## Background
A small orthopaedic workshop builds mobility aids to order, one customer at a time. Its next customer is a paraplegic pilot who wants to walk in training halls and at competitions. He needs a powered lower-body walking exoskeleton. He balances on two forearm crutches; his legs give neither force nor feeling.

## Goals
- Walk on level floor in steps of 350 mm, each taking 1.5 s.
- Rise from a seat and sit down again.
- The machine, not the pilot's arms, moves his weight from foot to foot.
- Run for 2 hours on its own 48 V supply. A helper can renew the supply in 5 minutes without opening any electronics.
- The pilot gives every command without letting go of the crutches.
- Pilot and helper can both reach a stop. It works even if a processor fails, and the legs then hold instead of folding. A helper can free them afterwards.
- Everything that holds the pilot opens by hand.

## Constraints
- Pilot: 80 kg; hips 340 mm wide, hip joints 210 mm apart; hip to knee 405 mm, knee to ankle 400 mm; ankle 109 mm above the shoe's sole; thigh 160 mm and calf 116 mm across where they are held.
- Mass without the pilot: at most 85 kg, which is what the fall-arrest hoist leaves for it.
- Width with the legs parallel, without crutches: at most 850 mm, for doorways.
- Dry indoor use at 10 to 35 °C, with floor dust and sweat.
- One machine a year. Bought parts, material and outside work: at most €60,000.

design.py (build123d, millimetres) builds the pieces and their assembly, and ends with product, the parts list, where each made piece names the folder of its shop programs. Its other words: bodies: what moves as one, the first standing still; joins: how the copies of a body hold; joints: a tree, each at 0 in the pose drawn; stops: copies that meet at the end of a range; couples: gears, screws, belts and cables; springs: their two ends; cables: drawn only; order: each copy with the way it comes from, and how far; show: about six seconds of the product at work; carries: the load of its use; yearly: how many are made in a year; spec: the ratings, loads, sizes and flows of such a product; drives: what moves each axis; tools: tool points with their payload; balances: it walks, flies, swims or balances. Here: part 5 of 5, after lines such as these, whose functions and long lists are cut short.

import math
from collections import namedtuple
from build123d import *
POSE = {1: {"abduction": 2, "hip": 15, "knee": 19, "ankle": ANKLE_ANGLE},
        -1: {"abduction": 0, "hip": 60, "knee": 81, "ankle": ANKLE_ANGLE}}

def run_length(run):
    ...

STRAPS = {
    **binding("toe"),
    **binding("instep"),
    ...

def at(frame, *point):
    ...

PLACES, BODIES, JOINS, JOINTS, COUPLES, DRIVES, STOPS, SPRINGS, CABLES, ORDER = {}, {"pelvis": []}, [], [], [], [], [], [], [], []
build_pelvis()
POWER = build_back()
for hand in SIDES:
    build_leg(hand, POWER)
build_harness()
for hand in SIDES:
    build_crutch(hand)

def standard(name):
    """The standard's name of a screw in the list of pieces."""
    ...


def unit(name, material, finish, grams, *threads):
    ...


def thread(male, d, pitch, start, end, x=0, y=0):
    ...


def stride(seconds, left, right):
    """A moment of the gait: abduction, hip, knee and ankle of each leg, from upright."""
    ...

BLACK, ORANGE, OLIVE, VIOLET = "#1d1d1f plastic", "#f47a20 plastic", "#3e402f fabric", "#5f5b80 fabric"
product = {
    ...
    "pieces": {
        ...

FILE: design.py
        **{f"{end} bearing {race} ring": {"bought": name} for end, name in (("Front", "BEARING 6903"), ("Rear", "BEARING 6901")) for race in ("inner", "outer")},
        "Housing seal": unit("O-ring 146 x 1, NBR 70", "rubber NBR", "black rubber", 0.45),
        "Wave washer": unit("wave spring washer for a 24 mm bearing, free height 1.8, 40 N", "spring steel", "blackened steel", 0.3),
        "Nose grommet": unit("split cable entry grommet 28 x 14, for 9, 3 and 4", "rubber", "black rubber", 9),
        "Flange grommet": unit("split sleeve grommet 3 x 10 x 7", "rubber", "black rubber", 0.8),
        "Encoder magnet": unit("diametrically magnetised disc magnet 6 x 3, neodymium N35SH", "sintered NdFeB", "nickel", 0.64),
        "Key 5x14": unit("parallel key DIN 6885 A 5 x 5 x 14", "steel C45", "steel", 2.5),
        "Key 3x10": unit("parallel key DIN 6885 A 3 x 3 x 10", "steel C45", "steel", 0.7),
        "Battery pack": unit("lithium-ion battery pack 13S2P 48 V 8 Ah, 40 A, for parallel use, with protection board, fuse, thermistor and CAN monitor", "lithium cells in shrink sleeve", "blue plastic", 1900),
        "Battery plug": unit("angled locking battery connector, 2 poles for 6 mm2, 60 V 50 A, shell 28, plug on its M20 panel socket", "PA6-GF30", BLACK, 60, thread(True, 20, 1, 0, -9)),
        "Monitor plug": unit("angled keyed circular connector M16, 6 poles, 60 V 5 A, plug on its panel socket", "PA6-GF30", BLACK, 38, thread(True, 16, 1, 0, -9)),
        "Computer": unit("fanless real-time computer 24 V 15 W with two CAN ports, 5 V outputs and digital lines", "aluminium", "dark grey paint", 380),
        "Contactor": unit("DC contactor 60 V 150 A with mirror contact, coil 24 V 3 W", "PBT-GF30", BLACK, 180),
        "Safety relay": unit("two-channel safety relay 24 V 2 W, category 4, cross-fault detection, monitored start, force-guided contacts, 2 paths of 4 A DC-13", "PA6", "#f2c811 plastic", 170),
        "Rescue battery": unit("lithium battery 27 V 1.4 Ah of nine primary cells, 3 A for a minute, with PTC protection and fuse", "lithium cells in a plastic case", BLACK, 180),
        "Rescue button": unit("panel push button 16 mm with guard collar, momentary, 2 poles, 30 V 3 A", "PA6", "#f2c811 plastic", 12, thread(True, 16, 1, 0, -30)),
        "Vent filter": unit("fine dust filter mat 156 x 56 x 3, with self-adhesive rim", "polyester fleece", "#19191b fabric", 2),
        "Side gland": unit("split cable gland insert 50 x 20 with strain relief, for 12, 12 and 4", "rubber", "black rubber", 15),
        "Lead gland": unit("split cable grommet 42 x 16, for 9, 3, 4 and 3", "rubber", "black rubber", 5),
        "Converter": unit("DC-DC converter 48 V to 24 V 120 W", "aluminium", "aluminium", 130),
        "Brake chopper": unit("brake chopper with its resistor in one case, opens at 57 V, 10 A, 1 kJ at a time", "aluminium", "aluminium", 110),
        "Inertial sensor": unit("inertial measurement unit 5 V 0.3 W", "aluminium", "orange paint", 18),
        "Junction block": unit("distribution terminal block 60 V 80 A, 4 power and 14 signal poles", "PA6", "grey plastic", 85),
        "Thermal pad": unit("thermal gap pad 104 x 28 x 6, 3 W/mK", "silicone", "light blue rubber", 42),
        "Stop button": unit("emergency stop button 16 mm, 30 mm head, twist release, 2 NC, 60 V 1 A", "PA6", "#d01818 plastic", 20, thread(True, 16, 1, 0, -12)),
        "Main switch": unit("latching panel push button 16 mm, 60 V 3 A", "stainless steel 304", "stainless steel", 18, thread(True, 16, 1, 0, -30)),
        "Push button": unit("panel push button 12 mm, 24 V 1 A", "stainless steel 304", "stainless steel", 9, thread(True, 12, 0.75, 0, -16)),
        "Trigger": unit("sealed push button 10 mm, 24 V 0.1 A", "PA6", BLACK, 2),
        "Thumb stick": unit("sealed two-axis thumb stick 16 mm, cap 26, 3.3 V", "PA6", "#0c0c0d plastic", 9),
        "Port cover": unit("rectangular blanking plug 31 x 7", "rubber", "#1f8a6a rubber", 1.4),
        "Light pipe": unit("light pipe 9 x 3 x 5", "polycarbonate", "clear", 0.16),
        "Display": unit("OLED display module 1.5 inch, 3.3 V, I2C", "glass", "black glass", 9),
        "Panel nut M12": unit("panel nut M12 x 0.75", "brass", "nickel", 1.5, thread(False, 12, 0.75, 0, 2.5)),
        "Panel nut M16": unit("panel nut M16 x 1", "brass", "nickel", 3, thread(False, 16, 1, 0, 4)),
        "Panel nut M20": unit("panel nut M20 x 1", "brass", "nickel", 6, thread(False, 20, 1, 0, 4)),
        "Width spacer": unit("spacer sleeve 8.4 x 15 x 10", "aluminium 7075-T6", "#161617 anodised aluminium", 3.4),
        "Sleeve nut M4": unit("sleeve nut M4, sleeve 6 x 15, head 12", "mild steel S235", "blackened steel", 3, thread(False, 4, 0.7, -15, -2.5)),
        "Trunk grommet": unit("split oval cable grommet 48 x 20 with strain relief, for 12, 12 and 3", "rubber", "black rubber", 6),
        "Blank grommet": unit("oval blanking grommet 48 x 20", "rubber", "black rubber", 7),
        "Tie seal": unit("O-ring 6 x 1, NBR 70", "rubber NBR", "black rubber", 0.02),
        "Pressure mat": unit("pressure sensing sole, 4 zones, 24 V, CAN with 120 ohm terminator", "rubber", "black rubber", 60),
        "Ankle spring": unit("extension spring 2 x 18, free length 100, loops, 0.9 N/mm", "stainless spring steel 301", "#77705f steel", 52),
        "Stop pin": unit("hardened dowel pin ISO 8734 12 m6 x 24", "bearing steel 100Cr6", "ground steel", 21),
        "Dowel pin": unit("hardened dowel pin 5 m6 x 20, steel, ISO 8734", "hardened steel, 60 HRC", "ground steel", 3.08),
        "Ankle bush": unit("composite bush 38 x 42 x 15, steel back, PTFE lining, runs dry", "steel with sintered bronze and PTFE", "grey steel", 28),
        "Thrust washer": unit("composite thrust washer 38 x 62 x 1.5, steel back, PTFE lining, runs dry", "steel with sintered bronze and PTFE", "grey steel", 21),
        "Shoulder screw": unit("shoulder screw 6 x 10, M5, ISO 7379, 12.9", "alloy steel 12.9", "blackened steel", 5.9, thread(True, 5, 0.8, -2.4, -9.5)),
        "Thumb screw": unit("knurled thumb screw DIN 464 M5 x 20, with locking patch", "stainless steel 303", "stainless steel", 17, thread(True, 5, 0.8, 0, -20)),
        "Ratchet buckle": unit("ratchet buckle for 22 mm ladder straps, with release and an eye for 38 mm webbing", "PA6-GF30", "#0c0c0d plastic", 30),
        **{f"{name} ladder": unit(f"toothed ladder strap 22 x {run_length(STRAPS[name.lower() + ' ladder'].run):.0f}, cut to length, pitch 4", "TPU", "#0c0c0d plastic", grams)
           for name, grams in (("Shin", 17), ("Toe", 13), ("Instep", 16))},
        "Cam buckle": unit("cam buckle for 38 mm webbing, 2.5 kN", "aluminium", "#161617 anodised aluminium", 42),
        "Shoulder anchor": unit("footman loop for 64 mm webbing, 6 mm bar", "stainless steel 316", "stainless steel", 27),
        "Lifter anchor": unit("footman loop for 25 mm webbing, 6 mm bar", "stainless steel 316", "stainless steel", 19),
        "Belt buckle": unit("side-release buckle 50 mm, adjusts at both ends, acetal, olive", "acetal (POM)", "#3d3f2c plastic", 24),
        "Chest buckle": unit("side-release buckle 25 mm, adjusts at both ends, acetal, olive", "acetal (POM)", "#3d3f2c plastic", 9),
        "Ladder lock": unit("ladder lock buckle 25 mm, acetal", "acetal (POM)", BLACK, 5),
        "Crutch tip": unit("rubber crutch tip for 19 mm tube, with steel insert", "rubber", "black rubber", 48),
        "Standoff M3x8": {"bought": "STANDOFF M3x8"},
        "Standoff M3x10": {"bought": "STANDOFF M3x10"},
        "Lock nut M4": {"bought": "ISO10511 M4"},
        "Lock nut M5": {"bought": "ISO7040 M5"},
        "Lock nut M10": {"bought": "ISO7040 M10"},
        "Washer M6": {"bought": "ISO7089 M6"},
        "Large washer M5": unit("large washer 5.3 x 20 x 1.2", "stainless steel 304", "stainless steel", 2.7),
        # Socket screws are of class 12.9, and go into metal with thread locker
        **{name: {"bought": standard(name)} for name in PLACES if standard(name)},
        **{name: {"bought": standard(name), "finish": "bright steel"} for name in ("Screw M3x45", "Screw M3x16", "Button screw M6x30")},
    },
    "bodies": BODIES,
    "joins": JOINS,
    "joints": JOINTS,
    "couples": COUPLES,
    "drives": DRIVES,
    "stops": STOPS,  # the driven joints' dogs meet their slots' ends only past the controller's range
    "springs": SPRINGS,
    # 48 V battery rail: each shank pack -> 50 A battery plug -> knee trunk (2 x 6 mm2) -> junction block -> hip trunk -> a 30 A fuse for each pack on the power board.
    # 48 V drive rail, 40 A: battery rail -> contactor -> power board -> both abduction drivers, and hip trunk -> junction block -> hip and knee drivers, each with a 20 A fuse.
    # A hip trunk has 6 x 12 AWG, two cores each for pack, drive rail and return. Every core has a Mega-Fit contact of its own, so a pair bears 36 A.
    # A motor's lead has 6 x 16 AWG, two cores and contacts to a phase: 15 A at rated torque, 36 A at peak. The rail gives only the power, 11 A at rated torque and full speed.
    # What the motors feed back goes into the packs or, from 57 V on, into the brake chopper on the drive rail.
    # 24 V rail, 3.8 A: each pack, ahead of its 30 A fuse -> diode -> 3 A fuse -> main switch -> converter -> power board -> computer, safety relay, and bus trunks -> drivers' logic, pressure soles.
    # 5 V, 0.2 A, and 3.3 V: made on each driver board for processor and encoders; the computer's 5 V feeds the inertial sensor and the crutch board.
    # Each motor, brake, motor encoder and joint encoder has its own cable to that joint's driver board; the thermistor's cores run in the motor's cable.
    # Stop channels A and B, 24 V: safety relay -> left coiled cord -> one contact each of the grip's button -> bus trunk -> junction block -> one each of the left thigh's, then of the right one's -> safety relay, which trips on a short between them.
    # Safe rail, 24 V 2.4 A: safety relay -> bus trunks -> every brake coil and gate driver. The relay's second path feeds the contactor's coil; each path has two force-guided contacts in series.
    # So any of the three buttons closes the brakes, blocks the bridges and cuts the drive rail, whatever the processors do. A welded contact, in relay or contactor, forbids the next start.
    # The computer charges the drive rail through a relay and 470 ohm, to 90 % in 5 s; then it gives the safety relay its start pulse, through the contactor's mirror contact.
    # Rescue rail, 27 V 1.1 A a leg, floating: rescue battery -> that side's rescue button -> bus trunk -> diodes -> the leg's three brake coils. They stay open only while a helper holds the button.
    # CAN runs in one line from sole to sole, by pack monitors, junction blocks and power board. Inertial sensor and right crutch (coiled cord) -> computer.
    "cables": CABLES,
    "order": ORDER,
    "balances": True,  # the pilot does, on the crutches
    "carries": [{"on": ["Tread-1"], "newtons": 800}],  # a pilot of 80 kg, on the stance foot
    "tools": [{"on": f"{name}-{k + 1}", "at": at(where, 0, 0, 0), "payload_kg": kg}
              for name, kg in (("Thigh cuff", 8), ("Shin cuff", 3.7), ("Foot plate", 1.2)) for k, where in enumerate(PLACES[name])],
    "show": [
        stride(0.9, (2, 8, 16, 18), (0, 36, 12, -12)),
        stride(0.8, (10, 0, 42, 4), (-2, 24, 21, 7)),
        stride(1.0, (3, 60, 86, 16), (-2, 15, 19, 14)),
        stride(0.9, (3, 36, 12, -12), (-2, 8, 16, 18)),
        stride(0.8, (2, 24, 21, 7), (10, 0, 42, 4)),
        stride(1.0, (2, 15, 19, 14), (3, 62, 92, 18)),
        stride(0.7, POSE[1].values(), POSE[-1].values()),
    ],
    "spec": {"grams": 66000, "volts": 48, "run_hours": 2},
}
